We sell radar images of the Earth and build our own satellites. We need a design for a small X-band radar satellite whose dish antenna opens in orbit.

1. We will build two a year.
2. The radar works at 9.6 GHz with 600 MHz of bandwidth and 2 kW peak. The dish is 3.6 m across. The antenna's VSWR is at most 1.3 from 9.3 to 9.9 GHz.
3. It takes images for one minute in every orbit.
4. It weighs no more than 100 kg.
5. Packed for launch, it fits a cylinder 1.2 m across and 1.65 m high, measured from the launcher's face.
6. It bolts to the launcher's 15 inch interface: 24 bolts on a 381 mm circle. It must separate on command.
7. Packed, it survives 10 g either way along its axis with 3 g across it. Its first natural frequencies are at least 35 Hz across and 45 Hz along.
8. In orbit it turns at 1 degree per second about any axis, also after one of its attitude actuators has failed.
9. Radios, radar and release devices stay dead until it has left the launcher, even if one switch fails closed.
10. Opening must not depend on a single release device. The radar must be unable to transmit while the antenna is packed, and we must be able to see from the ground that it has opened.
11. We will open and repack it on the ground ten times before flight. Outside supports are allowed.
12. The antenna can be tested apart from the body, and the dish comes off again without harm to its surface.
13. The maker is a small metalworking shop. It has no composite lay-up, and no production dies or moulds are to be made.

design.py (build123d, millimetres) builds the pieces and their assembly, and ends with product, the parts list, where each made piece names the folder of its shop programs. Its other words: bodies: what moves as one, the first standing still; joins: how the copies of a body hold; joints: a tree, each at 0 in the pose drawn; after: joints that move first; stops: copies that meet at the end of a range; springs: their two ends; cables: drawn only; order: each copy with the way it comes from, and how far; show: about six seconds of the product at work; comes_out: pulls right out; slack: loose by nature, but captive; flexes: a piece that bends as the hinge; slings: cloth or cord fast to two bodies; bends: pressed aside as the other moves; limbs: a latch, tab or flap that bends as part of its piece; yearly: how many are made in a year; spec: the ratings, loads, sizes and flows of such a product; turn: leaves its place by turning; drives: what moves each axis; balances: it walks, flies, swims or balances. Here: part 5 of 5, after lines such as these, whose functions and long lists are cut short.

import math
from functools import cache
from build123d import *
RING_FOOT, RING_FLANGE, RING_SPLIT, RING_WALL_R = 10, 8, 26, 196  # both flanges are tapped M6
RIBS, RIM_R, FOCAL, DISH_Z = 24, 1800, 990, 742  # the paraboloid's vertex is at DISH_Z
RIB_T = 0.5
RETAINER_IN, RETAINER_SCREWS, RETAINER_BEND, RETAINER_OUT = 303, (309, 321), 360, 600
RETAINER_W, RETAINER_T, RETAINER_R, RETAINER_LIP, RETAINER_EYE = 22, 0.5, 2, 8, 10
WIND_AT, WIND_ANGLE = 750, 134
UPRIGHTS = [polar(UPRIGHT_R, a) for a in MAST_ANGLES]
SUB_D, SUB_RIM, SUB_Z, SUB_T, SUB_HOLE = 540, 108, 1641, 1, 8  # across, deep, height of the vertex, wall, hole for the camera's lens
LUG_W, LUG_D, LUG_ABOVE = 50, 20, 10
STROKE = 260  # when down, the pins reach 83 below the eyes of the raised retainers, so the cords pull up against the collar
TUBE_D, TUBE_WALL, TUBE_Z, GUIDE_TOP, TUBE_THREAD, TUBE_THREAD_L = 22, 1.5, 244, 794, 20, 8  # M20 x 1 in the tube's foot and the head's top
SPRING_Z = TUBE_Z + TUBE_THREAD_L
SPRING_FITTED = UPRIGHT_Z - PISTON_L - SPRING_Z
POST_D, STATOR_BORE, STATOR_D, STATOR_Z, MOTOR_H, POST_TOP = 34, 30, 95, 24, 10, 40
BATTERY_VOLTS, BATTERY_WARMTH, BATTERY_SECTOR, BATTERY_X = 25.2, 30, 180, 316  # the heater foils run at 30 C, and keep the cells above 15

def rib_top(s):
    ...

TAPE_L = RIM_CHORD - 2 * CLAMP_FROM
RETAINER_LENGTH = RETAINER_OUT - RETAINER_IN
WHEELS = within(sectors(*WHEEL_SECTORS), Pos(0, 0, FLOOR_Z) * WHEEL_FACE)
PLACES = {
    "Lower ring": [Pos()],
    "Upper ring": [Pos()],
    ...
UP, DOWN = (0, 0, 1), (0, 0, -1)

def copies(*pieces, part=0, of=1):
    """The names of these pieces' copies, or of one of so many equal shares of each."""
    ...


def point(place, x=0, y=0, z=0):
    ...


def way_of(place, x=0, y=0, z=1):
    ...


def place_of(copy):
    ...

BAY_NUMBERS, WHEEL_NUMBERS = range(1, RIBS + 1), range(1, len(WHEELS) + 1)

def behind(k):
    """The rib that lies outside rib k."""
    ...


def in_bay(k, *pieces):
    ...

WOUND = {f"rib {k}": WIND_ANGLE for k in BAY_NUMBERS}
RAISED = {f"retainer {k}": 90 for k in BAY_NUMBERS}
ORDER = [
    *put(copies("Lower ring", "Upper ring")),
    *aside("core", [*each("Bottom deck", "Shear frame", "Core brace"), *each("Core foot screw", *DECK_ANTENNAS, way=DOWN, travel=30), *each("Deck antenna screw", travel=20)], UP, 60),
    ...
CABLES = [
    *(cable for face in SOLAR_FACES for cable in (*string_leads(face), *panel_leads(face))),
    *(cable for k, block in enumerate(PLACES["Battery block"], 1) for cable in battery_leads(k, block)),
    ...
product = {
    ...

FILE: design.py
    "joints": [
        {"name": "separation", "type": "turn-slide", "on": "launcher", "moves": "bus", "at": [0, 0, RING_SPLIT], "axis": UP, "range": {"slide": [0, 300], "turn": [-180, 180]}, "comes_out": True},
        # The hold-down cord keeps the mast down until a cutter parts it
        {"name": "mast", "type": "slide", "on": "bus", "moves": "mast", "at": [0, 0, GUIDE_TOP], "axis": UP, "range": [-STROKE, 0]},
        *({"name": f"wheel {k}", "type": "hinge", "on": "bus", "moves": f"wheel {k}", "at": point(wheel, z=STATOR_Z), "axis": way_of(wheel)} for k, wheel in enumerate(WHEELS, 1)),
        *({"name": f"rib {k}", "type": "hinge", "on": "bus", "moves": f"rib {k}", "at": point(rib, WIND_AT, rib_top(WIND_AT) - 5, RIB_T / 2), "axis": DOWN, "range": [0, WIND_ANGLE], "flexes": f"Rib-{k}"}
          for k, rib in enumerate(PLACES["Rib"], 1)),
        *({"name": f"rim {k}", "type": "hinge", "on": f"rib {k}", "moves": f"rim {k}", "at": point(swivel), "axis": UP, "slack": True} for k, swivel in enumerate(PLACES["Rim swivel"], 1)),
    ],
    "limbs": [{"name": f"retainer {k}", "of": f"Retainer-{k}", "with": [f"Retainer cord-{k}"], "box": [[RETAINER_BEND - RETAINER_IN, -RETAINER_W, -1], [RETAINER_LENGTH + 1, RETAINER_W, RETAINER_LIP + 1]],
               "at": point(strip, RETAINER_BEND - RETAINER_IN, 0, RETAINER_T / 2), "axis": way_of(strip, 0, -1, 0), "range": [0, 90], "after": WOUND} for k, strip in enumerate(PLACES["Retainer"], 1)],

    "stops": [{"joint": "mast", "at": 0, "between": ["Stop sleeve-1", "Guide bush-1"]}, {"joint": "mast", "at": -STROKE, "between": ["Collar-1", "Mast seat-1"]}],
    "slings": [*([f"Mesh gore-{behind(k)}", "bus", f"rim {k}"] for k in BAY_NUMBERS), *([f"Rim band-{behind(k)}", f"rim {k}", f"rim {behind(k)}"] for k in BAY_NUMBERS)],
    # A rib's end folds the mesh and the rim band ahead of it
    "bends": [*([f"Mesh gore-{k}", fitting] for k in BAY_NUMBERS for fitting in in_bay(k, "Rib tip", "Rim swivel")), *([f"Rim band-{k}", f"Pivot screw-{k}"] for k in BAY_NUMBERS)],
    "springs": [*({"copy": f"Lift spring-{k}", "from": ["bus", [*p, SPRING_Z]], "to": ["mast", [*p, SPRING_Z + SPRING_FITTED]]} for k, p in enumerate(UPRIGHTS, 1)),
                *({"copy": f"Rim spring-{behind(k)}", "from": [f"rim {k}", point(tape, -TAPE_L / 2)], "to": [f"rim {behind(k)}", point(tape, TAPE_L / 2)]}
                  for k in BAY_NUMBERS for tape in [place_of(f"Rim spring-{behind(k)}")])],
    "drives": [{"joint": f"wheel {k}", "by": [f"Stator-{k}", f"Rotor-{k}"], "rated": 0.05, "peak": 0.1, "speed": 21600, "brake": False} for k in WHEEL_NUMBERS],
    "cables": CABLES,
    "order": ORDER,
    "show": [
        {"move": WOUND, "seconds": 1.5},
        {"move": {**RAISED, "mast": -STROKE}, "seconds": 0.7},
        {"move": {"separation.slide": 300}, "seconds": 0.6},
        {"move": {**dict.fromkeys(RAISED, 0), "mast": 0}, "seconds": 0.6},
        {"move": dict.fromkeys(WOUND, 0), "seconds": 2},
        {"move": {**{f"wheel {k}": 1440 for k in WHEEL_NUMBERS}, "separation.turn": -60}, "seconds": 1.6},
    ],
    "balances": True,
    "spec": {"size": [2 * RIM_R, 2 * RIM_R, SUB_Z + SUB_RIM + LUG_ABOVE], "grams": 100000, "volts": BATTERY_VOLTS, "mates": [["Lower ring-1", "PCD 381"]],
             "hot": dict.fromkeys(copies("Battery block"), BATTERY_WARMTH)},
}
